**Kick-off: tracked robot chassis with front and rear flippers**

Our dealers supply bomb-disposal and reconnaissance teams. They need a battery-powered, radio-controlled chassis that carries the team's own equipment into buildings and over rubble. It runs on two main tracks, with a tracked flipper at each corner. Plan for 150 a year.

Targets:
- Passes an 800 mm doorway. No longer than 900 mm with the flippers folded up, for stair landings.
- 75 kg at most without payload.
- Carries 20 kg on the front deck. Customers' equipment bolts down with four M6 screws, 120 mm apart lengthwise and 150 mm across. Up to three devices need power and signals.
- 6 km/h on the flat.
- Climbs a 30 degree slope with payload. A stop button must halt it there and keep it there.
- Mounts a 280 mm step and crosses a 450 mm trench.
- Raises itself and its payload on its flippers, and stays up without drawing power.
- Sealed to IP67.
- 48 V supply. Three hours on one battery at an average draw of 280 W. A gloved operator changes the battery without tools.
- The driver sees ahead, in the dark too, and behind.
- Flippers will be landed on and driven into things. That must not break their drive.

Dealers do the repairs, so any track must be changeable with hand tools.

We are a specialist maker with our own machining, sheet metal, welding, painting, wiring and assembly. Regular suppliers do castings, forgings, extrusions, plastic and rubber moulding, gear cutting, heat treatment, plating, circuit boards, motors and batteries.

The designer's answer:

**What the loads come to**

With payload I design for 100 kg, or 981 N. On 30 degrees the slope pulls 490 N. At an 80 mm wheel radius that is 20 N m a side. I size for 35 degrees, which takes 22.5 N m to stand and an estimated 28 N m to climb with track losses.

A flipper is 250 mm from pivot to tip axle. With the payload 170 mm ahead of the middle, the front pair carries about 53 kg, so lifting from level takes 53 x 9.81 x 0.25 = 130 N m. Scrubbing tips may bring that to 162 N m, still to be tested.

**Sharing out 700 mm of width**

From the middle outward come 133 mm of hull, a 24 mm gap, the 84 mm main track, a 6 mm gap, the 76 mm flipper track, and 27 mm to the hub cap's face. That makes 350 mm a side.

The road wheels hold the main track 16.5 mm lower than the end wheels do, so on hard floor only about 250 mm of track bears. At a friction of 0.8 and even pressure, turning on the spot then takes a moment of 0.8 x 981 x 0.25 / 4 = 49 N m about the vertical axis. Bearing over the full 602 mm wheelbase would need 118 N m.

**Four corners, four drives**

One motor per flipper would let each move alone. But each corner of the hull has room for one drive only, and the tracks need two corners. So each flipper pair shares one drive and a cross shaft. The travel drives sit at diagonally opposite corners, with a flipper gearbox in each of the others. Both side modules are then the same, turned half a turn.

A travel motor laid straight across the hull also loses. Its 160 mm body would start 87 mm from the middle and run 73 mm past it, into the gearbox opposite. A right-angle gearhead lays it lengthwise.

**Driving the tracks**

The travel gearmotor gives 18 N m at 430 rpm. A 21:39 spur pair bridges the offset to the wheel axis, giving about 32 N m and 231 rpm, or 1.93 m/s. The 25 N m brake becomes 46 N m at the wheel, twice what the slope asks.

The gear is keyed to a 45 mm steel sleeve in two thin ball bearings. Main and flipper pulleys are keyed to the same sleeve, so the flipper tracks need no drive of their own.

**Lifting on the flippers**

A worm holds the load without power: 2.5 mm module on 30 mm diameter is a lead angle of 4.8 degrees. The low hull limits its size. At 50 mm centres the motor's flange already reaches 74 mm below the axle, and the floor's inner face is at 74.6 mm. Directly on the cross shaft, that 35 mm radius wheel would see 300 / 0.035 = 8.6 kN at its teeth. A hardened 17:37 spur pair after it cuts this to 3.9 kN.

The total ratio is 61:1. The motor's 9 N m, with a third passing from rest, gives about 180 N m. I rate the drive at 170 N m and limit it to 250.

A cone clutch between worm wheel and pinion slips at 300 N m on the flippers, so a hard landing puts no more than that on the gearing. The angle encoder sits behind the clutch, so a slip does not lose the position.

The 25 mm cross shaft is 42CrMo4. If one flipper takes all 300 N m, its 20 mm square sees about 300,000 / (0.208 x 20³) = 180 MPa. With the load shared, the far flipper's longer stretch of shaft twists it about a quarter of a degree behind the near one.

**Keeping tracks on and wheels down**

Both tracks are chloroprene rubber, moulded onto endless aramid plies that hold the pitch. Horns 10 mm high guide the main track through grooves in the wheels. The flipper track has a 4 mm ridge.

Three twin road wheels a side hang on sprung trailing arms. Two upper rollers on slotted slides tension the main track. A jack screw pushes out each flipper's tip axle.

**A hull that can be bored true and sealed**

Two 9.53 mm 6061 side plates carry every bearing and drive. A bent 5052 pan closes ends and floor. A welded box would need its axle bores cut after welding, in a large set-up. Here each plate's axle bores and the dowel holes for its drives are cut flat, in one set-up. Sealant fills the seam, while screws and dowels carry the load.

Flat joints have 3 mm EPDM gaskets squeezed to 2.3 mm against metal stops. Lip seals close the sleeves and cross shafts.

**Making 150 a year**

Plates are laser-cut and finished on the router or in jigs. The electronics housing, battery box and gear cases are milled, round parts turned. The eight pulleys and four tip wheels justify extrusions with the teeth already in them. Gears are hobbed and case hardened. Motors, bearings, worm sets, dampers, radios, cameras, lamps and the battery pack are bought.

**Power, signals and the stop button**

The 48 V, 20 Ah pack sits in its own sealed box over the rear. Four tapered pins guide the box before its plug meets, and two quarter-turn latches hold it. The radios, control board and power switching lie in a flat housing below, and the servo drives on the side plates, which leaves the front deck free for five closed M6 nuts, four of them on the customers' pattern. Three payload sockets face that deck.

One camera looks forward between two lamps, another backward. The stop button opens the main contactor and the drives' enable inputs. The brakes then close and the radios stay on. No cable crosses a moving joint. The housing lid's leads have loops, so it can be lifted and unplugged.

**Building and repairing it**

Gearboxes and corner axles are built on the bench and bolted to the side plates, which then close onto the pan. Cross shafts, front panel and deck follow, then the running gear and main tracks, the flippers, the housing and the battery. Each track slides on together with its toothed wheels.

**Check against the brief**

- Doorway: met, 700 mm against 800.
- Folded length: met, 780 mm from track to stop button against 900.
- Mass: missed. The pieces add up to an estimated 79.6 kg. Before release at least 4.6 kg must come out, which the model still has. The flipper plates and toothed wheels are already hollowed, so it must come from many parts, among them the side plates, cross shafts, gears, road wheels, deck and lids, and what is left must still bear the clutch's 300 N m and hard landings.
- Payload: bolt pattern and three connections met. How the deck bears 20 kg on rough ground is to be tested.
- Speed: met, 1.93 m/s against 1.67.
- Slope: met on torque, 32 N m against an estimated 28 at 35 degrees. Grip is to be tested.
- Stop and hold: met on brake torque, 46 N m against 20. Grip is to be tested here too.
- Step: to be tested. At 45 degrees up the front tip axles stand 281 mm above ground.
- Trench: to be tested. The tips reach 548 mm from the middle, so the centre of mass may lie up to 98 mm off it.
- Raising itself: to be tested, 170 N m against up to 162. The worm and a 15 N m brake hold it up; at most 162 / 61 = 2.7 N m reaches the brake.
- Hard landings: to be tested, with the clutch at 300 N m. First the cross shaft's bending, which the clutch doesn't limit, and its keyways' notches must be worked out.
- IP67: to be tested.
- Supply and running time: met on nominal capacity, 48 V x 20 Ah / 280 W = 3.4 h. Whether a cold or aged pack still gives the 840 Wh for three hours is open; if not, it must grow.
- Battery change: no tools needed. Use with gloves is to be tested.
- Sight: met ahead and behind by day. How far the lamps let the driver see in the dark is to be tested.
- Track change: hand tools suffice, but for a main track both flippers, the side guard, the road wheels and the upper rollers of its side must come off.

Other trade-offs:
- The floor clears hard ground by only 26 mm with the road wheels fully down and 11 mm with them fully up, less its screw heads. If trials on rubble show that to be too little, the road wheels must sit lower.
- Flippers of a pair cannot move separately.
- Front and rear tips would collide if both pairs lay level inward. Only software prevents it, so this stays open: before release the arms must become at least 15 mm shorter, or a forced collision must leave tracks and drives whole.
- Road wheel bearings rely on their own seals. If water gets past these in the IP67 test, the wheels need lip seals.
- The blind M4 holes in the side plates leave about 1 mm under the drill point.

design.py (build123d, millimetres) builds the pieces and their assembly, and ends with product, the parts list, where each made piece names the folder of its shop programs. Its other words: bodies: what moves as one, the first standing still; joins: how the copies of a body hold; joints: a tree, each at 0 in the pose drawn; stops: copies that meet at the end of a range; loops: pins that close a linkage; couples: gears, screws, belts and cables; springs: their two ends; cables: drawn only; order: each copy with the way it comes from, and how far; show: about six seconds of the product at work; yearly: how many are made in a year; spec: the ratings, loads, sizes and flows of such a product; drives: what moves each axis; tools: tool points with their payload. Part 1 of 4:

FILE: design.py
"""Medium tracked robot chassis with a front and a rear pair of tracked flippers.

x is forward, y is left, z is up. Heights are taken from the wheel axles, widths from the
middle of the hull. The right and the left side module are the same, turned half a turn:
each has the travel drive at one end and a flipper gearbox at the other.
"""
import math
from collections import namedtuple
from functools import cache
from itertools import combinations, pairwise

from build123d import *


# ---------------------------------------------------------------- skeleton
AXLE_X = 301  # half the wheelbase, for a whole number of teeth along the main track
HALF_WIDTH = 350  # over the hub caps
ARM = 250  # flipper, from its pivot to the tip axle
DROOP = 61

# ---------------------------------------------------------------- tracks and their wheels
TRACK_MODULE = 4  # of the teeth inside the tracks: 12.57 mm pitch
ROOT_TEETH, TIP_TEETH = 40, 28
ROOT_R, TIP_R = (teeth * TRACK_MODULE / 2 for teeth in (ROOT_TEETH, TIP_TEETH))
MAIN_TEETH, FLIPPER_TEETH = 136, 74
MAIN_CLEATS, FLIPPER_CLEATS = 72, 40
MAIN_W, FLIPPER_W, WHEEL_W = 84, 76, 72  # the tracks, and the wheels that they run on
CORD, CORD_COVER = 1, 4  # half the thickness of the ply of aramid cords that lies on the wheels' rims; rubber beside it
BACK = 5  # rubber between the rims and the cleats
TOOTH, TOOTH_UPRIGHT = (5.8, 4.3, 2.5), 0.4  # foot, top, height; they stand square on the cords
CLEAT = (7, 4.5, 3.5)  # foot, top, height
GUIDE_W, RIDGE_H = 12, 4  # against derailing: a ridge in the flipper tracks, a row of horns in the main tracks
HORN_L, HORN_H, HORN_TAPER = 16, 10, 8  # one on every two teeth; it stands 7.5 past the road wheels' treads
GROOVE_W, GROOVE_ROOM = 13, 0.5  # their groove in the wheels, and the room on its floor
TOOTH_ROOM = 1.3  # the wheels' gaps are this much wider than their teeth
MAIN_Y, FLIPPER_Y = 199, 285  # the middles of the tracks
AXLE_Z = ARM * math.sin(math.radians(DROOP)) + TIP_R - CORD + BACK + CLEAT[2]

PULLEY_RIM_D, PULLEY_WEB, GUSSET_END = 144, 20, 66  # inside the rim; length of the hub; the spokes run on under the groove
PULLEY_HUB_D, SPOKES, SPOKE_W, WINDOW_R = 62, 6, 6, 5
PULLEY_BOSS = (FLIPPER_Y - MAIN_Y - WHEEL_W) / 2
TIP_RIM_D, TIP_HUB_D, TIP_WEB = 95, 40, 6
TIP_HUB = (12, 62)  # the hub's ends, from the wheel's inner face
TIP_HOLES, TIP_HOLE_D, TIP_HOLE_CIRCLE = 6, 18, 68

# ---------------------------------------------------------------- hull
HULL_END, HULL_HALF, HULL_TOP, HULL_FLOOR, HULL_CHAMFER = 352, 133, 42, -78, 42
PAN_T, PAN_R, PAN_LIP = 3.42, 5, 324  # sheet, inside bend radius, edge of the top flanges
SIDE_T = 9.53
SEALANT, NIB = 0.4, (6, 10)  # bed of sealant all round between pan and sides; the nibs that keep it, top and foot
WALL_Y = HULL_HALF - SIDE_T  # inner face of the sides
SEAM_Y = HULL_HALF - SIDE_T / 2
FLOOR_SCREWS_X, FLOOR_DOWELS_X = (-280, -140, 0, 140, 280), (-180, 180)
DECK_SCREWS_X, DECK_SCREW_Y = (-262, -198, -132, -66, 0, 66, 132, 198, 262), 129
DECK_STOP_L, DECK_STOP_R, DECK_REBATE = 18, 6.5, 3  # a stop under each of them: its foot, its flanks, and the gasket's way past it
LIP_SCREW_X, LIP_SCREWS_Y, LIP_SEAL = 338, (-64, 0, 64), 14  # in the pan's top flanges, and the gasket's width there
GASKET_T, SQUEEZED, GASKET_ROOM = 3, 2.3, 0.2  # EPDM sheet of 40 Shore A, free and between its metal stops; room round them
LIMITERS = {3: (3.2, 6), 4: (4.3, 7)}  # steel rings in the gaskets, where sheet lies on sheet
DECK_END, DECK_HALF, DECK_T = 345, HULL_HALF - 0.1, 4.76
DECK_Z = HULL_TOP + SQUEEZED
HATCH = (-160, 280, 196)  # opening under the equipment housing: middle, length, width
PANEL_W, PANEL_H, PANEL_T, PANEL_Z, PANEL_EDGE = 262, 70, 9.53, 1, 1
PANEL_WAIST = (38, 48, 5)  # half width at the bottom and at the mouth, depth
PANEL_SCREWS = [(side * 40, 0) for side in (1, -1)]
PANEL_CORNER_SCREWS = [(side * 116, z) for side in (1, -1) for z in (-23, 23)]  # flush and painted
LAMP_Y, LAMP_W, LAMP_H, LAMP_R = 88, 46, 22, 5
LAMP_RIM, LAMP_RIM_T, LAMP_STEM = 3, 2, 8  # rim behind the panel, stem through the hull
CAMERA_THREAD, CAMERA_HOLE = 22, 24
PAYLOAD_NUTS = [(x, side * 75) for x in (60, 180) for side in (1, -1)] + [(290, 0)]  # closed M6 nuts under the front deck
BLIND_NUT_HOLE = 8.7

# ---------------------------------------------------------------- equipment housing and battery
HOUSING_REAR, HOUSING_FRONT, HOUSING_H = -364, 3, 47.5  # up to the stops that carry the lid
HOUSING_X, HOUSING_L = (HOUSING_REAR + HOUSING_FRONT) / 2, HOUSING_FRONT - HOUSING_REAR
HOUSING_WALL, HOUSING_FLOOR, POCKET_R, ROOM_R = 5, 3, 10, 12
HOUSING_Z = DECK_Z + DECK_T + SQUEEZED
HOUSING_SCREWS = [(x, side * 113) for x in (-305, -195, -30) for side in (1, -1)] + [(-321, 0), (-14, 0)]
HOUSING_SEAL, SEAL_BAND, SEAL_PAD = (-168, 326, 245), 5, 14  # a narrow gasket round all holes of the floor: middle, length, width
CABLE_PORT = (-62, 76, 68)  # in the housing's floor: middle, length, width
BOSS_D, BOSS_H, FLOOR_RIM = 12, 4, 11.5  # under the board and the modules; the floor is left thick along the walls
LID_T = 4.76
LID_Z = HOUSING_Z + HOUSING_H
LID_TOP = LID_Z + LID_T
LID_EDGE, LID_STOP_R, LID_SWELL_R = 4, 3.2, 7  # screws from the edge; the stop round each, and the wall's swelling
LID_SCREWS = [(x, side * (HULL_HALF - LID_EDGE)) for side in (1, -1) for x in (HOUSING_REAR + LID_EDGE, -240, -121, HOUSING_FRONT - LID_EDGE)]
LID_SCREWS += [(HOUSING_REAR + LID_EDGE, 45), (HOUSING_REAR + LID_EDGE, -45), (HOUSING_FRONT - LID_EDGE, 0)]
SWITCH_Z, STOP_Y, VENT_Y, SWITCH_D = 75, -104, 107, 22
PAYLOAD_SOCKETS = [(-110, 80), (-83, 70), (-56, 80)]  # on the housing's front: y, z
SERVICE_SOCKETS = [(-338, 90), (-338, 57), (-338, 25)]  # on the lid
SERVICE_LOOP = [(0, 0, 62), (20, 0, 62), (20, 20, 62), (-12, 20, 66), (-12, -5, 70), (13, -5, 70)]  # of their leads: x, y from the socket, z
MASTS, MAST_H = [(-275, 117), (-275, -117)], 359
WHIP, WHIP_H = (-344, -44), 430

BOX_X, BOX_L, BOX_W, BOX_H = -170, 256, 206, 75  # up to the stops that carry the lid
BOX_WALL = 4
BOX_LID_T, BOX_LID_OVER = 3.04, 3
BOX_EDGE, BOX_STOP_R, BOX_SWELL_R = 3.3, 2.6, 6  # as on the housing
BOX_SCREWS = [(x * (BOX_L / 2 - BOX_EDGE), side * (BOX_W / 2 - BOX_EDGE)) for side in (1, -1) for x in (-1, -0.5, 0, 0.5, 1)]
BOX_SCREWS += [(end * (BOX_L / 2 - BOX_EDGE), 0) for end in (1, -1)]
BOX_LUG_X, BOX_LUG_Y, BOX_LUG_W, BOX_LUG_H = 70, 113, 18, 12  # three lugs a side: a latch between two guide pins
BOX_LATCHES = [(0, side * BOX_LUG_Y) for side in (1, -1)]
BOX_PINS = [(end * BOX_LUG_X, side * BOX_LUG_Y) for end in (1, -1) for side in (1, -1)]
PIN_D, PIN_H, PIN_TAPER, PIN_SHANK, PIN_PLAY = 8, 20, 8, 6, 0.3  # the pins hold the box 2 mm before the plug is met
LATCH_D, LATCH_STUD, RECEPTACLE_D = 12, 6, 16  # quarter-turn fasteners
BOX_FEET, FOOT_D, FOOT_H = [(end * 90, side * 80) for end in (1, -1) for side in (1, -1)], 12, 3
BOX_Z = LID_TOP + FOOT_H
HANDLE_Y, HANDLE_Z, HANDLE_DROP, HANDLE_OUT = 45, 52, 33, 8
CHARGE_Y, CHARGE_Z = 72, 34
DOCK, BOX_VENT = (-109.5, 24), (-109.5, -24)  # blind-mate connector and vent, both flush with the box's floor
DOCK_SOCKET_D, DOCK_PLUG_D, DOCK_NOSE, DOCK_H = 22, 24, 14, 10  # threads; the plug's nose, and how far it stands above the lid
PACK_X, PACK_L, PACK_W, PACK_H, PACK_SEAT = 6, 200, 176, 66, 1.5  # 13 x 4 cells of size 21700
TERMINAL_Y, TERMINAL_Z = 74, 34  # the pack's terminal block
CHARGE_PORT_Y = 8  # its two charge ports, in the open bay behind it
PAD_T = 9  # foam on the pack, free
PACKING_T, PACKING_Z, PACKING_GRIP, PACKING_MOUTH = 20, (4, 48), 0.5, 104  # two frames of firm foam round it, open behind

BEARINGS = {"6001": (12, 28, 8), "6002": (15, 32, 9), "6005": (25, 47, 12), "6805": (25, 37, 7), "61809": (45, 58, 7),
            "61908": (40, 62, 12), "3004": (20, 42, 16), "NJ203": (17, 40, 12), "HK2012": (20, 26, 12)}
SPIGOT_D, CORNER_FLANGE_D, NOSE_D = 66, 90, 68
CORNER_FLANGE_Y, NOSE_Y, CORNER_SCREW_CIRCLE = 153, 203, 79
INNER_BEARING_Y, OUTER_BEARING_Y, CORNER_SEAL_Y = 124, 185, 195.5
O_RING_Y, O_RING_GROOVE, SPIGOT_PLAY = 127, (63, 2.65), 0.08
SHIELD_D, SHIELD_T = 152, 1.52
SLEEVE_D, SLEEVE_BORE, COLLAR_D, SLEEVE_END, SLEEVE_RELIEF = 45, 33, 50, 290, 0.4
DRIVE_SLEEVE_START, IDLER_SLEEVE_START = 93.5, 117.5
PULLEY_Y = (MAIN_Y + FLIPPER_Y) / 2  # where the two pulleys of a corner meet
COLLAR_END, PULLEY_END = (PULLEY_Y + way * (PULLEY_BOSS + PULLEY_WEB) for way in (-1, 1))
SHAFT_BEARING_Y, SHAFT_BEARINGS = 267, 2  # side by side in each sleeve, matched for clearance; they carry the pull of the flipper's track
SLIP = 0.03  # off a shaft that slides into its hub
PRESS = 0.012  # interference of a bearing's rings (k5, N7); those that are tight at both rings have clearance C3
CUP_PRESS = 0.03  # interference of a drawn needle cup in aluminium (R6); nothing else holds it
FINE_SHIM = 0.5  # picked between 0.1 and 1 at assembly, to take out the end play of the cross shafts
EDGE = 0.5  # lead-in chamfers
BREAK = 0.3  # chamfer on the cut edges that a hand meets
REAM = 0.2  # a reamed hole is drilled this much smaller

SHAFT_D, SHAFT_SQUARE, SHAFT_NECK_D, SHAFT_SHOULDER, SHAFT_END = 25, 20, 18, 292, 339  # a square at each end drives the hub
SQUARE_R = 2  # in the corners of broached squares
PLATE_Y, PLATE_T, PLATE_ROOT_R, PLATE_TIP_R, PLATE_BEVEL = 324.5, 12.7, 71, 50, 8
HUB_D, CAP_D, HUB_SCREWS, HUB_CIRCLE = 54, 62, 6, 40
HUB_PIN_D, HUB_PIN_L, HUB_PIN_PLAY = 6, 16, 0.1  # three dowels between the screws drive the plate
HUB_L = PLATE_Y - SHAFT_SHOULDER
CAP_H = HALF_WIDTH - PLATE_Y - PLATE_T
CHEVRON_X, CHEVRON_L, CHEVRON_LEAN, CHEVRON_END = (50, 113, 176), 49, 14, 208
CHEVRON_IN, CHEVRON_OUT, CHEVRON_DEEP, CHEVRON_R = 8, 42, 3, 3.5
HOLLOW_BORDER, HOLLOW_DEEP, HOLLOW_END = 13, 6.7, 205  # pockets in the plate's inner face
RIB_X, RIB_W, SPINE_W = 110, 20, 8  # the rib across them, and the one along
RIB_HOLES, RIB_HOLE = [(RIB_X + x, y) for x in (-5, 5) for y in (-30, 0, 30)], (4, 5)  # diameter, depth
JACK_SLOT = (ARM - 33.75, 6.5, 50)  # middle, width, length
TIP_SLOT = (ARM + 33, 4.5, 28, 1.5)  # middle, width, length, depth
TIP_SCREWS, TIP_TRAVEL, TIP_SEAT, TIP_SEAT_W = [(x, y) for x in (-14, 14) for y in (-15, 15)], 4, 7, 9.5
TIP_FLANGE_D, TIP_FLANGE_T, TONGUE_W, TONGUE_H, TONGUE_DEEP, JACK_Z = 52, 7, 12, 7.5, 8, 3.5

# ---------------------------------------------------------------- gearing
MODULE, BACKLASH = 2, 0.1
TRAVEL_PINION, TRAVEL_GEAR, TRAVEL_DIP = 21, 39, 15  # teeth; the motor lies this many degrees below the axle
TRAVEL_GEAR_Y, TRAVEL_FACE, TRAVEL_HUB, MOTOR_FACE_Y, BRACKET_T = 99, 20, 6, 87, 7
TRAVEL_MOTOR = tuple(-MODULE * (TRAVEL_PINION + TRAVEL_GEAR) / 2 * f(math.radians(TRAVEL_DIP)) for f in (math.cos, math.sin))
MOTOR_SQUARE, MOTOR_PILOT, MOTOR_CIRCLE, MOTOR_SHAFT = 60, 50, 70, 14  # the usual 60 mm servo flange
BRACKET_SCREWS = [(u, v) for u in (-88, -50) for v in (33, -58)]  # from the axle
BRACKET_DOWELS = [(-69, 33), (-69, -58)]
BRACKET_CHANNEL = (-50, 25)  # between its feet

FINAL_PINION, FINAL_GEAR, FINAL_FACE = 17, 37, (52, 80)  # the face is measured from the wall
PINION_AT = (-MODULE * (FINAL_PINION + FINAL_GEAR) / 2, 0)
OUTPUT_TURN = 90 - DROOP  # of the two keys in the output gear
WORM_MODULE, WORM_TEETH, WORM_D = 2.5, 28, 30  # a stock worm set of 50 mm centres
WORM_WHEEL_R, WORM_LEAD = WORM_MODULE * WORM_TEETH / 2, math.pi * WORM_MODULE
LEAD_ANGLE = math.degrees(math.atan(WORM_MODULE / WORM_D))
WORM_V, WORM_Z, WORM_FACE = -WORM_WHEEL_R - WORM_D / 2, 36, -106  # worm axis below the axle and off the wall; the motor's face
WORM_THREAD = (34, 70)  # from the motor's face
WORM_SEATS = (4, 74)  # its fixed and its floating bearing
GEARHEAD_SQUARE, GEARHEAD_BOLTS, GEARHEAD_SHAFT = 48, 38, 12  # the flipper motor's flange, its screws' square, its shaft
WHEEL_Z, WHEEL_FACE, WHEEL_END, WHEEL_BORE = 25, 22, 50, 24  # worm wheel, from the wall
# Slip clutch: a disc spring presses a cone into the worm wheel with 6.5 kN; its nut is set to slip at 300 N m on the flippers.
CONE_D, CONE_ANGLE, CONE_DEEP, CONE_L, CONE_PROUD, CONE_SQUARE = 50, 8, 20, 19, 0.5, 21
DISC_SPRING, DISC_FITTED = (40, 20.4, 2.25), 2.5  # DIN 2093 A 40, 3.15 high when free
CLUTCH_THREAD, CLUTCH_NUT = 20, (32, 6)  # DIN 981 KM4
CASE_LEVELS, CASE_H, COVER_T = (46, 62), 82, 15
CASE_SEATS = (9.5, 3)  # bearings of the cross shaft and the pinion shaft, from the wall
CASE_RECESS, CASE_SHOULDER = 3, 3  # clears the circlip on the idler sleeve; between the cross shaft's bearing and the gears
CASE_TOP = [(-90, -36, 7), (34.5, -35, 8), (36, 27, 6.5), (0, 0, 42.5), (-90, 35.5, 7)]  # corners: u, v, radius
CASE_FOOT = [(-104, -72, 2), (-22, -66, 8), (0, 0, 33), (-44, 34.5, 8), (-90, 35.5, 7), (-104, -26, 2)]
CASE_SCREWS = [(-88, 32), (-50, 32), (-76, -58), (-30, -56)]
CASE_DOWELS = [(-69, 32), (-53, -58)]
COVER_SCREWS = [(-90, -36), (-27, -37.5), (34.5, -35), (36, 27), (-27, 37), (-90, 35.5)]
COVER_DOWELS = [(-81, 37), (25.5, -37.5)]
READER_SCREWS = [(-8, -37), (8, -37)]
SADDLE_AT = (-44, 28)  # holds the lamps' and cameras' cables clear of the cross shaft
SET_SCREW_Z = 108  # in the output gear's hub
RING_Z, RING_BORE, RING_D, RING_T = 98, 35, 48, 5  # magnet ring of the shaft encoder

# ---------------------------------------------------------------- running gear
ROAD_X, ROAD_Z, ROAD_D = (-125, 0, 125), -60, 66
ROLLER_X, ROLLER_Z, ROLLER_D = (-110, 110), 67, 46
SPOOL_W, SPOOL_NECK, SPOOL_DISH = 54, 29, 7  # width over both treads
CARRIER_T, SWING_T, SLIDE_T = 9.53, 12.7, 19.05
CARRIER_Y = HULL_HALF + CARRIER_T  # its outer face
LEVER_Y = CARRIER_Y + SLIDE_T  # the outer face of swing arms and roller slides
SPOOL_Y = MAIN_Y - SPOOL_W / 2
# Wheels, arms and struts turn on steel sleeves. An M8 screw presses each sleeve's broad foot onto its plate.
SLEEVE_HOLE, END_PLAY = 8.4, 0.2
AXLE_FOOT, PIVOT_FOOT_D = (22, 5.5), 26  # diameter, height
BUSH_BORE, BUSH_D, BUSH_L, BUSH_FLANGE_D, BUSH_FLANGE = 16, 18, 12, 24, 1  # ISO 3547
STRUT_PIN_D, STRUT_SPACER = 12, (18, 20)  # the sleeve in a strut's eye; the post under the upper one
CARRIER_SCREWS = [(side * x, z) for side in (1, -1) for x, z in ((170, 15), (95, -32), (38, 30))]
CARRIER_WINDOWS = [(-7, -19, 90, 44), (137, -20, 54, 42), (134, 26, 44, 24), (-86, 2, 54, 38)]  # middle, length, height
SWING_AXLE, SWING_LUG, STRUT_RISE, SWING_LIFT = (-55, -19), (-41, 22), 81, 15  # from the arm's pivot
PIVOTS = [(x - SWING_AXLE[0], ROAD_Z - SWING_AXLE[1]) for x in ROAD_X]
STRUT_PINS = [(x, z + STRUT_RISE) for x, z in PIVOTS]
STRUT_L, STRUT_EYE_W, STRUT_SEAT = math.dist(SWING_LUG, (0, STRUT_RISE)), 24, 13
SLIDE_LEAN, SLIDE_SCREWS, SLIDE_TRAVEL, SLIDE_TAIL_R = 63, (-32, -50), (-9, 36), 9  # the rollers give 0.8 mm of the main track and take up 10
GUARD_T, GUARD_OUT, GUARD_POSTS = 3.04, 90, [(-15, 18), (15, 18)]
GUARD_HALF = [(36, 2), (43, -37), (85, -37), (92, -22), (118, -8), (147, -5), (147, 27), (122, 30), (96, 34), (82, 52), (82, 66)]
GUARD_RADII = [5, 4, 4, 25, 25, 9, 9, 25, 22, 22, 3]

# ---------------------------------------------------------------- electrics
DRIVE_AT, DRIVE_SIZE = (118, -15), (150, 80, 34)  # servo drives on the side walls
DRIVE_SCREWS = [(DRIVE_AT[0] + x * 70, DRIVE_AT[1] + z * 35) for x in (1, -1) for z in (1, -1)]
DRIVE_PORTS = {"travel power": (-24, 26), "travel encoder": (-8, 26), "bus": (8, 26), "supply": (24, 26),
               "flipper power": (-24, 11), "flipper encoder": (-8, 11), "shaft encoder": (8, 11), "resistor": (24, 11)}  # height, distance from the wall
RESISTOR_AT, RESISTOR_SIZE = (-90, 18), (150, 40, 20)  # braking resistors; the side walls take their heat
RESISTOR_SCREWS = [(RESISTOR_AT[0] + end * 70, RESISTOR_AT[1]) for end in (1, -1)]
UNITS = {"Fuse holder": ((-240, 0), (56, 40, 24)), "Contactor": ((-150, 0), (50, 36, 36)),
         "Converter": ((-250, -70), (74, 56, 26)), "Video radio": ((-215, 76), (110, 66, 22)),
         "Command radio": ((-85, 80), (66, 44, 16))}  # place and size in the housing
REAR, FRONT, RIGHT = (-1, 0), (1, 0), (0, -1)
SOCKETS = {  # on those units: the face, the place along it, the height
    "Fuse holder": {"in": (REAR, 0, 14), "tap": (REAR, -14.5, 14), "out": (FRONT, 0, 14)},
    "Contactor": {"in": (REAR, 0, 14), "right": (FRONT, -9, 20), "left": (FRONT, 9, 20), "coil": (RIGHT, -14, 16)},
    "Converter": {"in": (REAR, 10, 14), "board": (FRONT, -6, 18), "radio": (FRONT, 18, 20)},
    "Video radio": {"left antenna": (REAR, 25, 12), "right antenna": (REAR, 3, 12), "service 1": (REAR, 14, 12), "service 2": (REAR, -16, 12),
                    "service 3": (REAR, -27, 12), "supply": (RIGHT, 30.5, 15), "rear camera": (FRONT, -27, 8), "front camera": (FRONT, -16, 8)},
    "Command radio": {"antenna": (RIGHT, -22, 9), "serial": (REAR, 5, 9)},
}
SOCKET_D, SOCKET_L = 9, 6
EAR, EAR_T = 12, 3  # their fixing ears
BOARD_AT, BOARD_L, BOARD_W, BOARD_T, BOARD_R = (-130, -78), 100, 70, 1.6, 3
BOARD_SCREWS = [(x * 45, y * 30) for x in (1, -1) for y in (1, -1)]
BOARD_PLUGS = {"supply": (-43, 2), "stop": (-43, -15), "coil": (-34, 28), "radio": (-15, 28), "right bus": (6, 28),
               "left bus": (25, 28), "left lamp": (43, 12), "right lamp": (43, -2), "payload": (43, -16)}

# ---------------------------------------------------------------- standard parts
COARSE = {3: 0.5, 4: 0.7, 5: 0.8, 6: 1, 8: 1.25, 10: 1.5}  # ISO 261 pitches
CLEARANCE = {3: 3.4, 4: 4.5, 5: 5.5, 6: 6.6, 8: 9}  # ISO 273, medium
CAP_HEAD = {4: (7, 3), 5: (8.5, 4), 6: (10, 5), 8: (13, 6)}  # ISO 4762: head, key
SUNK_HEAD = 2.24  # ISO 10642: head over thread
KEYS = {4: (4, 2.5, 1.8), 5: (5, 3, 2.3), 8: (7, 4, 3.3)}  # DIN 6885: height, depth in shaft and hub, by width
CIRCLIPS = {20: (1.2, 19, 1.3, 4, 2.6, 2, 3.6, 3.2), 25: (1.2, 23.9, 1.3, 4.4, 3, 2, 4, 4.2), 45: (1.75, 42.5, 1.85, 6.7, 4.7, 2.5, 5, 5.6)}  # DIN 471
BORE_CLIP = (1.75, 6.4, 4.4, 2.5, 7.3)  # DIN 472 for a bore of 47: thickness, lugs, back, plier holes, gap
BORE_CLIP_GROOVE = (49.5, 1.85)  # DIN 472: diameter, width
WASHER_T, LARGE_WASHER_T, THICK_WASHER_T, BONDED_SEAL_T = 1.6, 2, 3, 1  # ISO 7089 and 7093 for M8; DIN 7349 and the seal for M6
DOWEL_D, DOWEL_L = 5, 12  # ISO 2338

UP = (Align.CENTER, Align.CENTER, Align.MIN)
DOWN = (Align.CENTER, Align.CENTER, Align.MAX)
TOP, BOTTOM, AHEAD, BEHIND = (0, 0, 1), (0, 0, -1), (1, 0, 0), (-1, 0, 0)


# ================================================================ shapes that many pieces share
def polar(radius, angle, centre=(0, 0)):
    return (centre[0] + radius * math.cos(math.radians(angle)), centre[1] + radius * math.sin(math.radians(angle)))


def bolt_circle(d, count, first=0, centre=(0, 0)):
    return [polar(d / 2, first + 360 / count * i, centre) for i in range(count)]


def level(points, z):
    return [(x, y, z) for x, y in points]


def at(x=0, y=0, z=0, turn=0):
    return Location((x, y, z), (0, 0, turn))


def facing(point, out):
    return Location(Plane(point, z_dir=out))


def taut(circles):
    """The arcs of a band drawn taut round circles (x, y, r), anticlockwise: centre, radius, first angle, sweep."""
    leaves = []
    for (x0, y0, r0), (x1, y1, r1) in zip(circles, circles[1:] + circles[:1]):
        leaves.append(math.degrees(math.atan2(y1 - y0, x1 - x0) - math.acos((r0 - r1) / math.hypot(x1 - x0, y1 - y0))))
    return [((x, y), r, leaves[i - 1], round(leaves[i] - leaves[i - 1], 9) % 360) for i, (x, y, r) in enumerate(circles)]


def wrap(circles, grow=0):
    """The face inside that band."""
    arcs = taut([(x, y, r + grow) for x, y, r in circles])
    with BuildSketch() as face:
        with BuildLine():
            for (centre, r, first, sweep), following in zip(arcs, arcs[1:] + arcs[:1]):
                if sweep:
                    CenterArc(centre, r, first, sweep)
                Line(polar(r, first + sweep, centre), polar(following[1], following[2], following[0]))
        make_face()
    return face.sketch


def stations(circles, count, angle, ahead=0):
    """Even places along that band, their x pointing outward; the first lies `ahead` past `angle` on the first circle."""
    arcs, runs = taut(circles), []
    for (centre, r, first, sweep), following in zip(arcs, arcs[1:] + arcs[:1]):
        runs.append((r * math.radians(sweep), math.dist(polar(r, first + sweep, centre), polar(following[1], following[2], following[0]))))
    length = sum(map(sum, runs))
    start = arcs[0][1] * math.radians((angle - arcs[0][2]) % 360) + ahead
    places = []
    for i in range(count):
        left = (start + i * length / count) % length
        for (centre, r, first, sweep), (bent, straight) in zip(arcs, runs):
            if left <= bent + straight:
                places.append(at(*centre, 0, first + math.degrees(min(left, bent) / r)) * at(r, max(0, left - bent)))
                break
            left -= bent + straight
    return places


def steps(start, *lands, bore=False, edge=EDGE):
    """A turned wall as (radius, z) points, from lands (diameter, up to z); its outer corners are chamfered."""
    out = -1 if bore else 1
    points = []
    for i, (d, end) in enumerate(lands):
        r = d / 2
        for z, inward, other in ((start, 1, lands[i - 1] if i else None), (end, -1, lands[i + 1] if i + 1 < len(lands) else None)):
            c = edge if other is None else min(edge, out * (r - other[0] / 2) / 2)
            points += [(r - out * c, z), (r, z + inward * c)][::inward] if c > 0.05 else [(r, z)]
        start = end
    return points


def blind_bore(d, mouth, floor, end):
    return [(d / 2 + EDGE, mouth), (d / 2, mouth + EDGE), (d / 2, floor), (0, floor), (0, end)]


def section(outside, bore=None):
    """The half section between an outside wall and a bore."""
    bore = bore or [(0, outside[0][1]), (0, outside[-1][1])]
    with BuildSketch(Plane.XZ) as half:
        Polygon(*outside, *reversed(bore), align=None)
    return half.sketch


def groove(floor_d, z, width):
    """The half section of a groove in an outside wall."""
    return section([(2 * floor_d, z), (2 * floor_d, z + width)], [(floor_d / 2, z), (floor_d / 2, z + width)])


def circlip_groove(d, z):
    return (CIRCLIPS[d][1], z, CIRCLIPS[d][2])


def key_place(d, width, z):
    """The floor of a keyseat on the +x side of a shaft."""
    return Plane((d / 2 - KEYS[width][1], 0, z), x_dir=(0, 0, 1), z_dir=(1, 0, 0))


def keyseat(d, width, length, z):
    with BuildSketch(key_place(d, width, z)) as seat:
        SlotOverall(length, width)
    return seat.sketch


def keyway(d, width, z=0):
    with BuildSketch(Plane.XY.offset(z)) as way:
        Rectangle(d / 2 + KEYS[width][2], width, align=(Align.MIN, Align.CENTER))
    return way.sketch


def square(across, z=0):
    with BuildSketch(Plane.XY.offset(z)) as hole:
        RectangleRounded(across, across, SQUARE_R)
    return hole.sketch


def cut_flats(across, start, end):
    """Four flats on a shaft along z."""
    with Locations((0, 0, min(start, end))), PolarLocations(across / 2, 4):
        Box(across / 2, across, abs(end - start), align=(Align.MIN, Align.CENTER, Align.MIN), mode=Mode.SUBTRACT)


def teeth(count, z, module=MODULE, backlash=BACKLASH, tip=None):
    """A wheel of 20 degree involute teeth, one of them on +x."""
    pitch, pressure = module * count / 2, math.radians(20)
    base, root, tip = pitch * math.cos(pressure), pitch - 1.25 * module, tip or pitch + module
    foot = max(base, root)

    def flank(r, side, tooth):
        roll = math.acos(base / max(r, base))
        half = (math.pi * module / 2 - backlash) / 2 / pitch + math.tan(pressure) - pressure - math.tan(roll) + roll
        return polar(r, 360 / count * tooth + side * math.degrees(half))

    with BuildSketch(Plane.XY.offset(z)) as wheel:
        with BuildLine():
            for n in range(count):
                for side in (-1, 1):
                    ThreePointArc(*[flank(r, side, n) for r in (foot, (foot + tip) / 2, tip)])
                    if root < foot:
                        Line(flank(root, side, n), flank(foot, side, n))
                ThreePointArc(flank(tip, -1, n), flank(tip, 0, n), flank(tip, 1, n))
                ThreePointArc(flank(root, 1, n), flank(root, 0, n + 0.5), flank(root, -1, n + 1))
        make_face()
    return wheel.sketch


# Holes of one size: mouths, the way they face, diameter, depth, how they are finished (drilled, reamed, bored
# or tapped), whether they are blind, a countersink's diameter, a counterbore's diameter and depth, a fine pitch.
Holes = namedtuple("Holes", "points out d depth kind blind sink seat pitch", defaults=("drilled", False, 0, None, 0))


def cut_holes(*patterns):
    for holes in patterns:
        with Locations(*[facing(point, holes.out) for point in holes.points]):
            Cylinder(holes.d / 2, holes.depth, align=DOWN, mode=Mode.SUBTRACT)
            if holes.kind == "tapped" and holes.blind:
                pitch = holes.pitch or COARSE[holes.d]
                Cylinder((holes.d - pitch) / 2, holes.depth + 2 * pitch, align=DOWN, mode=Mode.SUBTRACT)
            if holes.kind == "reamed" and holes.blind:
                Cylinder((holes.d - REAM) / 2, holes.depth + 0.6, align=DOWN, mode=Mode.SUBTRACT)
            if holes.sink:
                Cone(holes.d / 2, holes.sink / 2, (holes.sink - holes.d) / 2, align=DOWN, mode=Mode.SUBTRACT)
            if holes.seat:
                Cylinder(holes.seat[0] / 2, holes.seat[1], align=DOWN, mode=Mode.SUBTRACT)


def clearance(points, out, size, depth, **more):
    return Holes(points, out, CLEARANCE[size], depth, **more)


def countersunk(points, out, size, depth):
    return clearance(points, out, size, depth, sink=SUNK_HEAD * size)


def dowel_holes(points, out, play=-0.01):
    return Holes(points, out, DOWEL_D + play, DOWEL_L / 2 + (0.5 if play > 0 else 0), "reamed", True, DOWEL_D + 0.6)


def bearing_seat(point, out, name, depth):
    return Holes([point], out, BEARINGS[name][1] - PRESS, depth, "bored", True, BEARINGS[name][1] + 2 * EDGE)


# ================================================================ hull
def hull_profile(inset=0):
    """The hull from the side, `inset` inside its skin."""
    end, top, floor = HULL_END - inset, HULL_TOP - inset, HULL_FLOOR + inset
    knee = HULL_CHAMFER - inset * (1 - math.tan(math.radians(22.5)))
    half = [(end - knee, floor), (end, floor + knee), (end, top)]
    with BuildSketch() as profile:
        Polygon(*half, *[(-x, z) for x, z in reversed(half)], align=None)
        fillet(profile.vertices(), PAN_R + PAN_T - inset)
    return profile.sketch


def pan_screws(inset=0):
    """The screws through floor and chamfers into the sides: their places (x, z) and the way their heads face."""
    slope = math.sqrt(0.5)
    x, z = HULL_END - HULL_CHAMFER / 2 - inset * slope, HULL_FLOOR + HULL_CHAMFER / 2 + inset * slope
    return [([(place, HULL_FLOOR + inset) for place in FLOOR_SCREWS_X], (0, -1)), ([(x, z)], (slope, -slope)), ([(-x, z)], (-slope, -slope))]


DECK_SCREWS = [(x, side * DECK_SCREW_Y) for x in DECK_SCREWS_X for side in (1, -1)]
LIP_SCREWS = [(end * LIP_SCREW_X, y) for end in (1, -1) for y in LIP_SCREWS_Y]
LIP_CORNERS = [(end * LIP_SCREW_X, side * SEAM_Y) for end in (1, -1) for side in (1, -1)]  # these screws draw the flanges down onto the sides
FLOOR_DOWELS = [(x, side * SEAM_Y) for x in FLOOR_DOWELS_X for side in (1, -1)]
PAN_HOLES = [
    *[clearance([(x, side * SEAM_Y, z) for x, z in places for side in (1, -1)], (out[0], 0, out[1]), 4, PAN_T) for places, out in pan_screws()],
    Holes(level(FLOOR_DOWELS, HULL_FLOOR), BOTTOM, DOWEL_D - 0.01, PAN_T, "reamed", sink=DOWEL_D + 0.6),
    clearance(level(LIP_CORNERS, HULL_TOP), TOP, 3, PAN_T),
    Holes(level(LIP_SCREWS, HULL_TOP), TOP, 3, PAN_T, "tapped"),
    Holes([(HULL_END, y, z + PANEL_Z) for y, z in PANEL_SCREWS + PANEL_CORNER_SCREWS], AHEAD, 4, PAN_T, "tapped"),
    Holes([(HULL_END, side * LAMP_Y, PANEL_Z) for side in (1, -1)], AHEAD, LAMP_STEM + 0.5, PAN_T),
    *[Holes([(end * HULL_END, 0, PANEL_Z)], (end, 0, 0), CAMERA_THREAD, PAN_T, "tapped", pitch=1) for end in (1, -1)],
]


def make_hull_pan():
    with BuildPart() as pan:
        with BuildSketch(Plane.XZ):
            add(hull_profile())
            add(hull_profile(PAN_T), mode=Mode.SUBTRACT)
            with Locations((0, HULL_TOP)):
                Rectangle(2 * PAN_LIP, 4 * PAN_T, mode=Mode.SUBTRACT)
        extrude(amount=HULL_HALF, both=True)
        cut_holes(*PAN_HOLES)
    return pan.part


def drive_end(points):
    return [(AXLE_X + u, v) for u, v in points]


def gearbox_end(points):
    return [(-AXLE_X - u, v) for u, v in points]


def corner_screws(x=0):
    return bolt_circle(CORNER_SCREW_CIRCLE, 4, 45, (x, 0))


SIDE_BORES = Holes([(AXLE_X, 0, SIDE_T), (-AXLE_X, 0, SIDE_T)], TOP, SPIGOT_D, SIDE_T, "bored", sink=SPIGOT_D + 2)
SIDE_DOWELS = dowel_holes(level(drive_end(BRACKET_DOWELS) + gearbox_end(CASE_DOWELS), 0), BOTTOM)
EDGE_DOWELS = Holes([(x, HULL_FLOOR + PAN_T, SIDE_T / 2) for x in FLOOR_DOWELS_X], (0, -1, 0), DOWEL_D + 0.1, 9.2, "drilled", True, DOWEL_D + 0.7)
SIDE_HOLES = [
    Holes(level(corner_screws(AXLE_X) + corner_screws(-AXLE_X) + CARRIER_SCREWS + drive_end(BRACKET_SCREWS), SIDE_T), TOP, 6, SIDE_T, "tapped"),
    Holes(level(DRIVE_SCREWS + RESISTOR_SCREWS, 0), BOTTOM, 4, 6.1, "tapped", True),
    clearance(level(gearbox_end(CASE_SCREWS), SIDE_T), TOP, 6, SIDE_T),
    *[Holes(level(places, SIDE_T / 2), (*out, 0), 4, 10, "tapped", True) for places, out in pan_screws(PAN_T)],
    EDGE_DOWELS,
    Holes([(x, DECK_Z, DECK_SCREW_Y - WALL_Y) for x in DECK_SCREWS_X], (0, 1, 0), 3, 12.5, "tapped", True),
    Holes([(end * LIP_SCREW_X, HULL_TOP - PAN_T, SIDE_T / 2) for end in (1, -1)], (0, 1, 0), 3, 7, "tapped", True),
]


def side_outline(top=DECK_Z):
    """It touches the pan only with nibs, at the screws and dowels."""
    seats = [*pan_screws(PAN_T), ([(x, HULL_FLOOR + PAN_T) for x in FLOOR_DOWELS_X], (0, -1)), ([(end * LIP_SCREW_X, HULL_TOP - PAN_T) for end in (1, -1)], (0, 1))]
    crown, foot = (length / 2 for length in NIB)
    with BuildSketch() as outline:
        add(hull_profile(PAN_T + SEALANT))
        Rectangle(2 * (PAN_LIP - SEALANT), top, align=(Align.CENTER, Align.MIN))
        with Locations(*[at(x, z, 0, math.degrees(math.atan2(out[1], out[0]))) for places, out in seats for x, z in places]):
            Polygon((0, -crown), (0, crown), (-1.5 * SEALANT, foot), (-1.5 * SEALANT, -foot), align=None)
    return outline.sketch


def edge_cut(start, end, height):
    """What a cutter takes off the side's top edge, down to `height`."""
    with BuildSketch() as cut:
        with Locations(((start + end) / 2, height + DECK_STOP_R)):
            SlotCenterToCenter(end - start, 2 * DECK_STOP_R)
    return cut.sketch


def gasket_beds():
    """Between the deck's stops."""
    stops = (-HULL_END, *DECK_SCREWS_X, HULL_END)
    return Sketch() + [edge_cut(a + DECK_STOP_L / 2, b - DECK_STOP_L / 2, HULL_TOP) for a, b in pairwise(stops)]


def make_hull_side():
    with BuildPart() as side:
        extrude(side_outline(), SIDE_T)
        extrude(gasket_beds(), SIDE_T, mode=Mode.SUBTRACT)
        extrude(edge_cut(-PAN_LIP, PAN_LIP, HULL_TOP), DECK_REBATE, mode=Mode.SUBTRACT)
        cut_holes(SIDE_BORES, SIDE_DOWELS, *SIDE_HOLES)
        with Locations(*[facing(point, (0, 1, 0)) * at(z=EDGE_DOWELS.depth) for point in EDGE_DOWELS.points]):  # the drill's point
            Cone(EDGE_DOWELS.d / 2, 0, EDGE_DOWELS.d / 2 / math.tan(math.radians(59)), align=UP, mode=Mode.SUBTRACT)
    return side.part


DECK_HOLES = [countersunk(level(DECK_SCREWS + LIP_CORNERS + LIP_SCREWS, DECK_T), TOP, 3, DECK_T), Holes(level(HOUSING_SCREWS, DECK_T), TOP, 4, DECK_T, "tapped"),
              Holes(level(PAYLOAD_NUTS, DECK_T), TOP, BLIND_NUT_HOLE, DECK_T, sink=BLIND_NUT_HOLE + 2 * BREAK)]  # the nuts clinch in the sharp edge below


def opening(middle, length, width, grow=0):
    with BuildSketch() as window:
        with Locations((middle, 0)):
            RectangleRounded(length + 2 * grow, width + 2 * grow, POCKET_R + grow)
    return window.sketch


def deck_outline():
    with BuildSketch() as outline:
        RectangleRounded(2 * DECK_END, 2 * DECK_HALF, 2)
        add(opening(*HATCH), mode=Mode.SUBTRACT)
    return outline.sketch


def make_deck():
    with BuildPart() as deck:
        extrude(deck_outline(), DECK_T)
        chamfer(deck.edges().filter_by(Plane.XY), BREAK)
        cut_holes(*DECK_HOLES)
    return deck.part


def limiter_holes(points, size):
    """A little tight, so that the gasket keeps its rings."""
    return Holes(level(points, GASKET_T), TOP, LIMITERS[size][1] - 0.1, GASKET_T)


def make_deck_gasket():
    notch = 2 * (HULL_HALF - WALL_Y - DECK_REBATE + GASKET_ROOM / 2)
    with BuildPart() as gasket:
        with BuildSketch():
            RectangleRounded(2 * DECK_END, 2 * DECK_HALF, 2)
            RectangleRounded(2 * (DECK_END - LIP_SEAL), 2 * WALL_Y, 2, mode=Mode.SUBTRACT)
            with Locations(*[(x, math.copysign(HULL_HALF, y)) for x, y in DECK_SCREWS]):
                RectangleRounded(DECK_STOP_L, notch, 1, mode=Mode.SUBTRACT)
        extrude(amount=GASKET_T)
        cut_holes(limiter_holes(LIP_CORNERS + LIP_SCREWS, 3))
    return gasket.part


PANEL_HOLES = [countersunk(level(PANEL_SCREWS + PANEL_CORNER_SCREWS, PANEL_T), TOP, 4, PANEL_T)]


def lamp_outline(grow=0):
    with BuildSketch() as outline:
        RectangleRounded(LAMP_W + 2 * grow, LAMP_H + 2 * grow, LAMP_R + grow)
    return outline.sketch


def panel_outline():
    narrow, wide, deep = PANEL_WAIST
    with BuildSketch() as outline:
        Rectangle(PANEL_W, PANEL_H)
        with PolarLocations(PANEL_H / 2, 2, 90):
            Polygon((0, -wide), (0, wide), (-deep, narrow), (-deep, -narrow), align=None, mode=Mode.SUBTRACT)
        fillet(outline.vertices(), 5)
        Circle(CAMERA_HOLE / 2, mode=Mode.SUBTRACT)
        with GridLocations(2 * LAMP_Y, 0, 2, 1):
            add(lamp_outline(), mode=Mode.SUBTRACT)
    return outline.sketch


def make_front_panel():
    with BuildPart() as panel:
        extrude(panel_outline(), PANEL_T)
        chamfer(panel.edges().group_by(Axis.Z)[-1], PANEL_EDGE)
        with BuildSketch():  # the lamps' rims are caught behind the panel
            with GridLocations(2 * LAMP_Y, 0, 2, 1):
                add(lamp_outline(LAMP_RIM))
        extrude(amount=LAMP_RIM_T, mode=Mode.SUBTRACT)
        cut_holes(*PANEL_HOLES)
    return panel.part


# ================================================================ equipment housing
def housing_outline():
    with BuildSketch() as outline:
        with Locations((HOUSING_X, 0)):
            RectangleRounded(HOUSING_L, 2 * HULL_HALF, 2)
    return outline.sketch


def outward(middle, length, width, screw):
    """Toward the nearest edge of a box, or toward its corner."""
    x, y = screw[0] - middle, screw[1]
    to_end, to_side = length / 2 - abs(x), width / 2 - abs(y)
    return (math.copysign(to_end < to_side + 1, x), math.copysign(to_side < to_end + 1, y))


def room(middle, length, width, wall, screws, swell):
    """The inside of a milled box; its wall swells round the lid's screws."""
    with BuildSketch() as inside:
        with Locations((middle, 0)):
            Rectangle(length - 2 * wall, width - 2 * wall)
        with Locations(*[screw for screw in screws if not all(outward(middle, length, width, screw))]):
            Circle(swell, mode=Mode.SUBTRACT)
        fillet(inside.vertices(), ROOM_R)
    return inside.sketch


def rim_cut(middle, length, width, screws, stop):
    """What is milled off a box's rim for the gasket; a stop is left round each screw."""
    with BuildSketch() as cut:
        add(opening(middle, length, width, 12))
        with Locations((middle, 0)):
            RectangleRounded(length - 40, width - 40, POCKET_R, mode=Mode.SUBTRACT)
        with Locations(*screws):
            Circle(stop, mode=Mode.SUBTRACT)
    return cut.sketch


def rim_gasket(outline, inside, middle, length, width, screws, stop):
    """It passes inside the stops."""
    with BuildSketch() as gasket:
        add(outline)
        add(inside, mode=Mode.SUBTRACT)
        for x, y in screws:
            dx, dy = outward(middle, length, width, (x, y))
            add(wrap([(x, y, stop), (x + dx * stop * 2, y + dy * stop * 2, stop)], GASKET_ROOM), mode=Mode.SUBTRACT)
    return gasket.sketch


HOUSING_RIM = (HOUSING_X, HOUSING_L, 2 * HULL_HALF, LID_SCREWS, LID_STOP_R)


def housing_room():
    return room(HOUSING_X, HOUSING_L, 2 * HULL_HALF, HOUSING_WALL, LID_SCREWS, LID_SWELL_R)


def unit_screws(name):
    (x, y), (_, width, _) = UNITS[name]
    return [(x, y + side * (width + EAR) / 2) for side in (1, -1)]


UNIT_SCREWS = [point for name in UNITS for point in unit_screws(name)]
BOARD_POSTS = [(BOARD_AT[0] + x, BOARD_AT[1] + y) for x, y in BOARD_SCREWS]
BOSS_TOP = HOUSING_FLOOR + BOSS_H
HOUSING_HOLES = [
    Holes(level(LID_SCREWS, HOUSING_H), TOP, 4, 11, "tapped", True),
    clearance(level(HOUSING_SCREWS, 0), BOTTOM, 4, HOUSING_FLOOR),
    Holes(level(UNIT_SCREWS, 0), BOTTOM, 4, BOSS_TOP, "tapped"),
    Holes(level(BOARD_POSTS, 0), BOTTOM, 3, BOSS_TOP, "tapped"),
    Holes([(HOUSING_REAR, y, SWITCH_Z - HOUSING_Z) for y in (0, STOP_Y)], BEHIND, SWITCH_D + 0.5, HOUSING_WALL),
    Holes([(HOUSING_REAR, VENT_Y, SWITCH_Z - HOUSING_Z)], BEHIND, 12, HOUSING_WALL, "tapped", pitch=1),
    Holes([(HOUSING_FRONT, y, z - HOUSING_Z) for y, z in PAYLOAD_SOCKETS], AHEAD, 16, HOUSING_WALL + 1, "tapped", pitch=1),
]


def housing_floor():
    """Sunk between the bosses. Those near a wall or near each other run together, for the cutter to pass."""
    bosses = UNIT_SCREWS + BOARD_POSTS
    with BuildSketch() as floor:
        with Locations((HOUSING_X, 0)):
            Rectangle(HOUSING_L - 2 * FLOOR_RIM, 2 * (HULL_HALF - FLOOR_RIM))
        for x, y in bosses:
            if abs(y) > HULL_HALF - FLOOR_RIM - BOSS_D / 2 - 2 * POCKET_R:
                with Locations((x, math.copysign(HULL_HALF, y))):
                    SlotCenterToCenter(2 * max(HULL_HALF - abs(y), FLOOR_RIM + POCKET_R + 1), BOSS_D, rotation=90, mode=Mode.SUBTRACT)
        fillet([v for v in floor.vertices() if abs(v.Y) > HULL_HALF - FLOOR_RIM - 0.1], POCKET_R)
        with Locations(*bosses):
            Circle(BOSS_D / 2, mode=Mode.SUBTRACT)
        for a, b in combinations(bosses, 2):
            if math.dist(a, b) < BOSS_D + 2 * POCKET_R:
                add(wrap([(*a, BOSS_D / 2), (*b, BOSS_D / 2)]), mode=Mode.SUBTRACT)
    return floor.sketch


def make_equipment_housing():
    with BuildPart() as housing:
        extrude(housing_outline(), HOUSING_H)
        chamfer(housing.edges().group_by(Axis.Z)[0], BREAK)
        for pocket, floor in ((rim_cut(*HOUSING_RIM), HOUSING_H - SQUEEZED), (housing_room(), BOSS_TOP), (housing_floor(), HOUSING_FLOOR)):
            with BuildSketch(Plane.XY.offset(floor)):
                add(pocket)
            extrude(amount=HOUSING_H, mode=Mode.SUBTRACT)
        extrude(opening(*CABLE_PORT), HOUSING_FLOOR, mode=Mode.SUBTRACT)
        cut_holes(*HOUSING_HOLES)
    return housing.part


def make_housing_gasket():
    with BuildPart() as gasket:
        with BuildSketch() as band:
            add(opening(*HOUSING_SEAL))
            add(opening(*HOUSING_SEAL, -SEAL_BAND), mode=Mode.SUBTRACT)
            with Locations(*HOUSING_SCREWS):
                Circle(SEAL_PAD / 2)
            fillet([v for v in band.vertices() if any(math.dist((v.X, v.Y), screw) < SEAL_PAD / 2 + 0.01 and abs(v.Y - screw[1]) > 0.01 for screw in HOUSING_SCREWS)], 2)
        extrude(amount=GASKET_T)
        cut_holes(limiter_holes(HOUSING_SCREWS, 4))
    return gasket.part


def make_lid_gasket():
    with BuildPart() as gasket:
        extrude(rim_gasket(housing_outline(), housing_room(), *HOUSING_RIM), GASKET_T)
    return gasket.part

def under_box(points):
    return [(BOX_X + x, y) for x, y in points]


LID_HOLES = [
    clearance(level(LID_SCREWS, LID_T), TOP, 4, LID_T),
    Holes(level(MASTS, LID_T), TOP, 16, LID_T, "tapped", pitch=1),
    Holes(level(SERVICE_SOCKETS, LID_T), TOP, 12, LID_T, "tapped", pitch=1),
    Holes(level([WHIP], LID_T), TOP, 8, LID_T, "tapped", pitch=1),
    Holes(level(under_box([DOCK]), LID_T), TOP, DOCK_PLUG_D, LID_T, "tapped", pitch=1),
    Holes(level(under_box(BOX_LATCHES), LID_T), TOP, RECEPTACLE_D, LID_T, "tapped", pitch=1),
    Holes(level(under_box(BOX_PINS), LID_T), TOP, PIN_SHANK - 0.03, LID_T, "reamed", sink=PIN_SHANK + 0.6),
]


def make_housing_lid():
    with BuildPart() as lid:
        extrude(housing_outline(), LID_T)
        chamfer(lid.edges().filter_by(Plane.XY), BREAK)
        cut_holes(*LID_HOLES)
    return lid.part


# ================================================================ battery box
def box_outline(grow=0):
    with BuildSketch() as outline:
        RectangleRounded(BOX_L + 2 * grow, BOX_W + 2 * grow, 2)
    return outline.sketch


BOX_RIM = (0, BOX_L, BOX_W, BOX_SCREWS, BOX_STOP_R)


def box_room():
    return room(0, BOX_L, BOX_W, BOX_WALL, BOX_SCREWS, BOX_SWELL_R)


BOX_HOLES = [
    Holes(level(BOX_SCREWS, BOX_H), TOP, 3, 10, "tapped", True),
    Holes(level(BOX_LATCHES, 0), BOTTOM, LATCH_D - 0.03, BOX_LUG_H, "reamed"),
    Holes(level(BOX_PINS, 0), BOTTOM, PIN_D + PIN_PLAY, BOX_LUG_H, sink=13),
    Holes(level([DOCK], 0), BOTTOM, DOCK_SOCKET_D, BOX_WALL, "tapped", pitch=1),
    Holes(level([BOX_VENT], 0), BOTTOM, 16, BOX_WALL, "tapped", pitch=1),
    *[clearance([(end * BOX_L / 2, side * HANDLE_Y, HANDLE_Z) for side in (1, -1)], (end, 0, 0), 4, BOX_WALL) for end in (1, -1)],
    *[Holes([(end * BOX_L / 2, end * CHARGE_Y, CHARGE_Z)], (end, 0, 0), 16, BOX_WALL, "tapped", pitch=1) for end in (1, -1)],
]


def box_foot():
    with BuildSketch() as foot:
        add(box_outline())
        with GridLocations(BOX_LUG_X, 0, 3, 1):
            SlotCenterToCenter(2 * BOX_LUG_Y, BOX_LUG_W, rotation=90)
        fillet([v for v in foot.vertices() if abs(v.X) < BOX_LUG_X + BOX_LUG_W and abs(v.Y) < BOX_W / 2 + 1], 8.5)
    return foot.sketch


def pack_seat():
    return opening(PACK_X, PACK_L + 1, PACK_W + 1)


def make_battery_box():
    with BuildPart() as box:
        extrude(box_foot(), BOX_LUG_H)
        extrude(box_outline(), BOX_H)
        for pocket, floor in ((rim_cut(*BOX_RIM), BOX_H - SQUEEZED), (box_room(), BOX_WALL), (pack_seat(), BOX_WALL - PACK_SEAT)):
            with BuildSketch(Plane.XY.offset(floor)):
                add(pocket)
            extrude(amount=BOX_H, mode=Mode.SUBTRACT)
        cut_holes(*BOX_HOLES)
    return box.part


def make_battery_gasket():
    with BuildPart() as gasket:
        extrude(rim_gasket(box_outline(), box_room(), *BOX_RIM), GASKET_T)
    return gasket.part


BOX_LID_HOLES = [clearance(level(BOX_SCREWS, BOX_LID_T), TOP, 3, BOX_LID_T)]


def make_battery_lid():
    with BuildPart() as lid:
        extrude(box_outline(BOX_LID_OVER), BOX_LID_T)
        chamfer(lid.edges().filter_by(Plane.XY), BREAK)
        cut_holes(*BOX_LID_HOLES)
    return lid.part


def make_battery_pad():
    with BuildPart() as pad:
        with BuildSketch():
            RectangleRounded(PACK_L - 20, PACK_W - 20, POCKET_R)
        extrude(amount=PAD_T)
    return pad.part


def make_battery_packing():
    with BuildPart() as packing:
        with BuildSketch():
            add(box_room())
            add(opening(PACK_X, PACK_L, PACK_W, -PACKING_GRIP), mode=Mode.SUBTRACT)
            with Locations((-BOX_L / 2, 0)):
                Rectangle(BOX_L, PACKING_MOUTH, mode=Mode.SUBTRACT)
            with Locations(*[(BOX_L / 2 - BOX_WALL, side * HANDLE_Y) for side in (1, -1)]):  # past the handle's screws
                RectangleRounded(8, 12, 3, mode=Mode.SUBTRACT)
        extrude(amount=PACKING_T)
    return packing.part


# ================================================================ tracks and their wheels
ROAD_R, ROLLER_R = (d / 2 + TOOTH[2] + CORD for d in (ROAD_D, ROLLER_D))  # to the cords
MAIN_PATH = [(ROAD_X[0], ROAD_Z, ROAD_R), (ROAD_X[-1], ROAD_Z, ROAD_R), (AXLE_X, 0, ROOT_R),
             (ROLLER_X[1], ROLLER_Z, ROLLER_R), (ROLLER_X[0], ROLLER_Z, ROLLER_R), (-AXLE_X, 0, ROOT_R)]
FLIPPER_PATH = [(0, 0, ROOT_R), (ARM, 0, TIP_R)]
TOOTH_LAG = (180 / ROOT_TEETH - DROOP) % (360 / ROOT_TEETH)  # of the flipper track's teeth, in degrees at the root


@cache
def make_cord_ply(main):
    """An endless sleeve of rubbered aramid cords. It is stretched over the mould's core, and the track is cured onto it."""
    path, width = (MAIN_PATH, MAIN_W) if main else (FLIPPER_PATH, FLIPPER_W)
    with BuildPart() as ply:
        with BuildSketch():
            add(wrap(path, CORD))
            add(wrap(path, -CORD), mode=Mode.SUBTRACT)
        extrude(amount=width / 2 - CORD_COVER, both=True)
    return ply.part


def track_section(path, tooth_places, cleat_places):
    with BuildSketch() as band:
        add(wrap(path, BACK - CORD))
        add(wrap(path, -CORD), mode=Mode.SUBTRACT)
        foot, top, height = TOOTH
        flank = [(0, foot / 2), (-CORD - TOOTH_UPRIGHT, foot / 2), (-CORD - height, top / 2)]
        with Locations(*tooth_places):
            Polygon(*flank, *[(x, -y) for x, y in reversed(flank)], align=None)
        foot, top, height = CLEAT
        flank = [(BACK - CORD + height, top / 2), (BACK - CORD - height / 2, foot / 2 + (foot - top) / 4)]
        with Locations(*cleat_places):
            Polygon(*flank, *[(x, -y) for x, y in reversed(flank)], align=None)
    return band.sketch


def make_main_track():  # both tracks are moulded in the outline that they run in, not round
    first = ROAD_X[-1]
    with BuildPart() as horn:
        with BuildSketch(Plane.YZ):
            Rectangle(HORN_L, GUIDE_W)
        extrude(amount=-CORD - HORN_H, taper=HORN_TAPER)
    with BuildPart() as track:
        extrude(track_section(MAIN_PATH, stations(MAIN_PATH, MAIN_TEETH, -90, first + math.pi * TRACK_MODULE / 2), stations(MAIN_PATH, MAIN_CLEATS, -90, first)),
                MAIN_W / 2, both=True)
        with Locations(*stations(MAIN_PATH, MAIN_TEETH // 2, -90, first)):
            add(horn.part)
        add(make_cord_ply(True), mode=Mode.SUBTRACT)
    return track.part


def make_flipper_track():
    with BuildPart() as track:
        extrude(track_section(FLIPPER_PATH, stations(FLIPPER_PATH, FLIPPER_TEETH, 180 - TOOTH_LAG), stations(FLIPPER_PATH[::-1], FLIPPER_CLEATS, DROOP - 90)),
                FLIPPER_W / 2, both=True)
        with BuildSketch():
            add(wrap(FLIPPER_PATH))
            add(wrap(FLIPPER_PATH, -CORD - RIDGE_H), mode=Mode.SUBTRACT)
        extrude(amount=GUIDE_W / 2, both=True)
        add(make_cord_ply(False), mode=Mode.SUBTRACT)
    return track.part


def track_teeth(count, stock=0):
    return teeth(count, 0, TRACK_MODULE, TOOTH_ROOM, count * TRACK_MODULE / 2 - CORD + stock)


def guide_groove(pitch_r, z, guide_h):
    return (2 * (pitch_r - CORD - guide_h - GROOVE_ROOM), z + (WHEEL_W - GROOVE_W) / 2, GROOVE_W)


PULLEY_L, PULLEY_HUB_L = PULLEY_BOSS + WHEEL_W, PULLEY_BOSS + PULLEY_WEB
PULLEY_OUTSIDE = steps(0, (PULLEY_HUB_D - 4, PULLEY_BOSS), (2 * (ROOT_R - CORD), PULLEY_L))
PULLEY_BORE = [*steps(0, (SLEEVE_D, PULLEY_HUB_L), bore=True), (PULLEY_HUB_D / 2 + 1, PULLEY_HUB_L), (PULLEY_RIM_D / 2, GUSSET_END),
               *steps(GUSSET_END, (PULLEY_RIM_D, PULLEY_L), bore=True)[-2:]]
PULLEY_GROOVE, TIP_GROOVE = guide_groove(ROOT_R, PULLEY_BOSS, HORN_H), guide_groove(TIP_R, 0, RIDGE_H)  # mud falls through the pulley's


def pulley_windows():
    with BuildSketch() as windows:
        Circle(PULLEY_RIM_D / 2 - 0.5)
        Circle(PULLEY_HUB_D / 2, mode=Mode.SUBTRACT)
        with PolarLocations(0, SPOKES):
            Rectangle(PULLEY_RIM_D, SPOKE_W, align=(Align.MIN, Align.CENTER), mode=Mode.SUBTRACT)
        fillet(windows.vertices(), WINDOW_R)
    return windows.sketch


def make_track_pulley():
    with BuildPart() as pulley:
        revolve(section(PULLEY_OUTSIDE, PULLEY_BORE), Axis.Z)
        revolve(groove(*PULLEY_GROOVE), Axis.Z, mode=Mode.SUBTRACT)
        extrude(pulley_windows(), PULLEY_L, mode=Mode.SUBTRACT)
        extrude(keyway(SLEEVE_D, 8), PULLEY_HUB_L, mode=Mode.SUBTRACT)
        extrude(track_teeth(ROOT_TEETH), PULLEY_L, mode=Mode.INTERSECT)
    return pulley.part


TIP_BEARING = BEARINGS["6002"]
TIP_OUTSIDE = steps(0, (2 * (TIP_R - CORD), WHEEL_W))
TIP_BORE = steps(0, (TIP_RIM_D, TIP_HUB[0]), (TIP_BEARING[1] - PRESS, TIP_HUB[0] + TIP_BEARING[2]), (TIP_BEARING[1] - 3, TIP_HUB[1] - TIP_BEARING[2]),
                 (TIP_BEARING[1] - PRESS, TIP_HUB[1]), (TIP_RIM_D, WHEEL_W), bore=True)
TIP_WEB_Z = ((WHEEL_W - TIP_WEB) / 2, (WHEEL_W + TIP_WEB) / 2)
TIP_WHEEL_HOLES = [Holes(level(bolt_circle(TIP_HOLE_CIRCLE, TIP_HOLES), TIP_WEB_Z[0]), BOTTOM, TIP_HOLE_D, TIP_WEB)]


def tip_hollow():
    with BuildSketch() as hollow:
        Circle(TIP_RIM_D / 2)
        Circle(TIP_HUB_D / 2, mode=Mode.SUBTRACT)
    return hollow.sketch


def make_tip_wheel():
    with BuildPart() as wheel:
        revolve(section(TIP_OUTSIDE, TIP_BORE), Axis.Z)
        revolve(groove(*TIP_GROOVE), Axis.Z, mode=Mode.SUBTRACT)
        for web, way in zip(TIP_WEB_Z, (-1, 1)):
            with BuildSketch(Plane.XY.offset(web)):
                add(tip_hollow())
            extrude(amount=way * WHEEL_W / 2, mode=Mode.SUBTRACT)
        cut_holes(*TIP_WHEEL_HOLES)
        extrude(track_teeth(TIP_TEETH), WHEEL_W, mode=Mode.INTERSECT)
    return wheel.part


# ================================================================ corners
CORNER_BEARING = BEARINGS["61809"]
CORNER_SEAL = (COLLAR_D, 62, 7)
CORNER_OUTSIDE = steps(INNER_BEARING_Y, (SPIGOT_D - SPIGOT_PLAY, HULL_HALF), (CORNER_FLANGE_D, CORNER_FLANGE_Y), (NOSE_D, NOSE_Y))
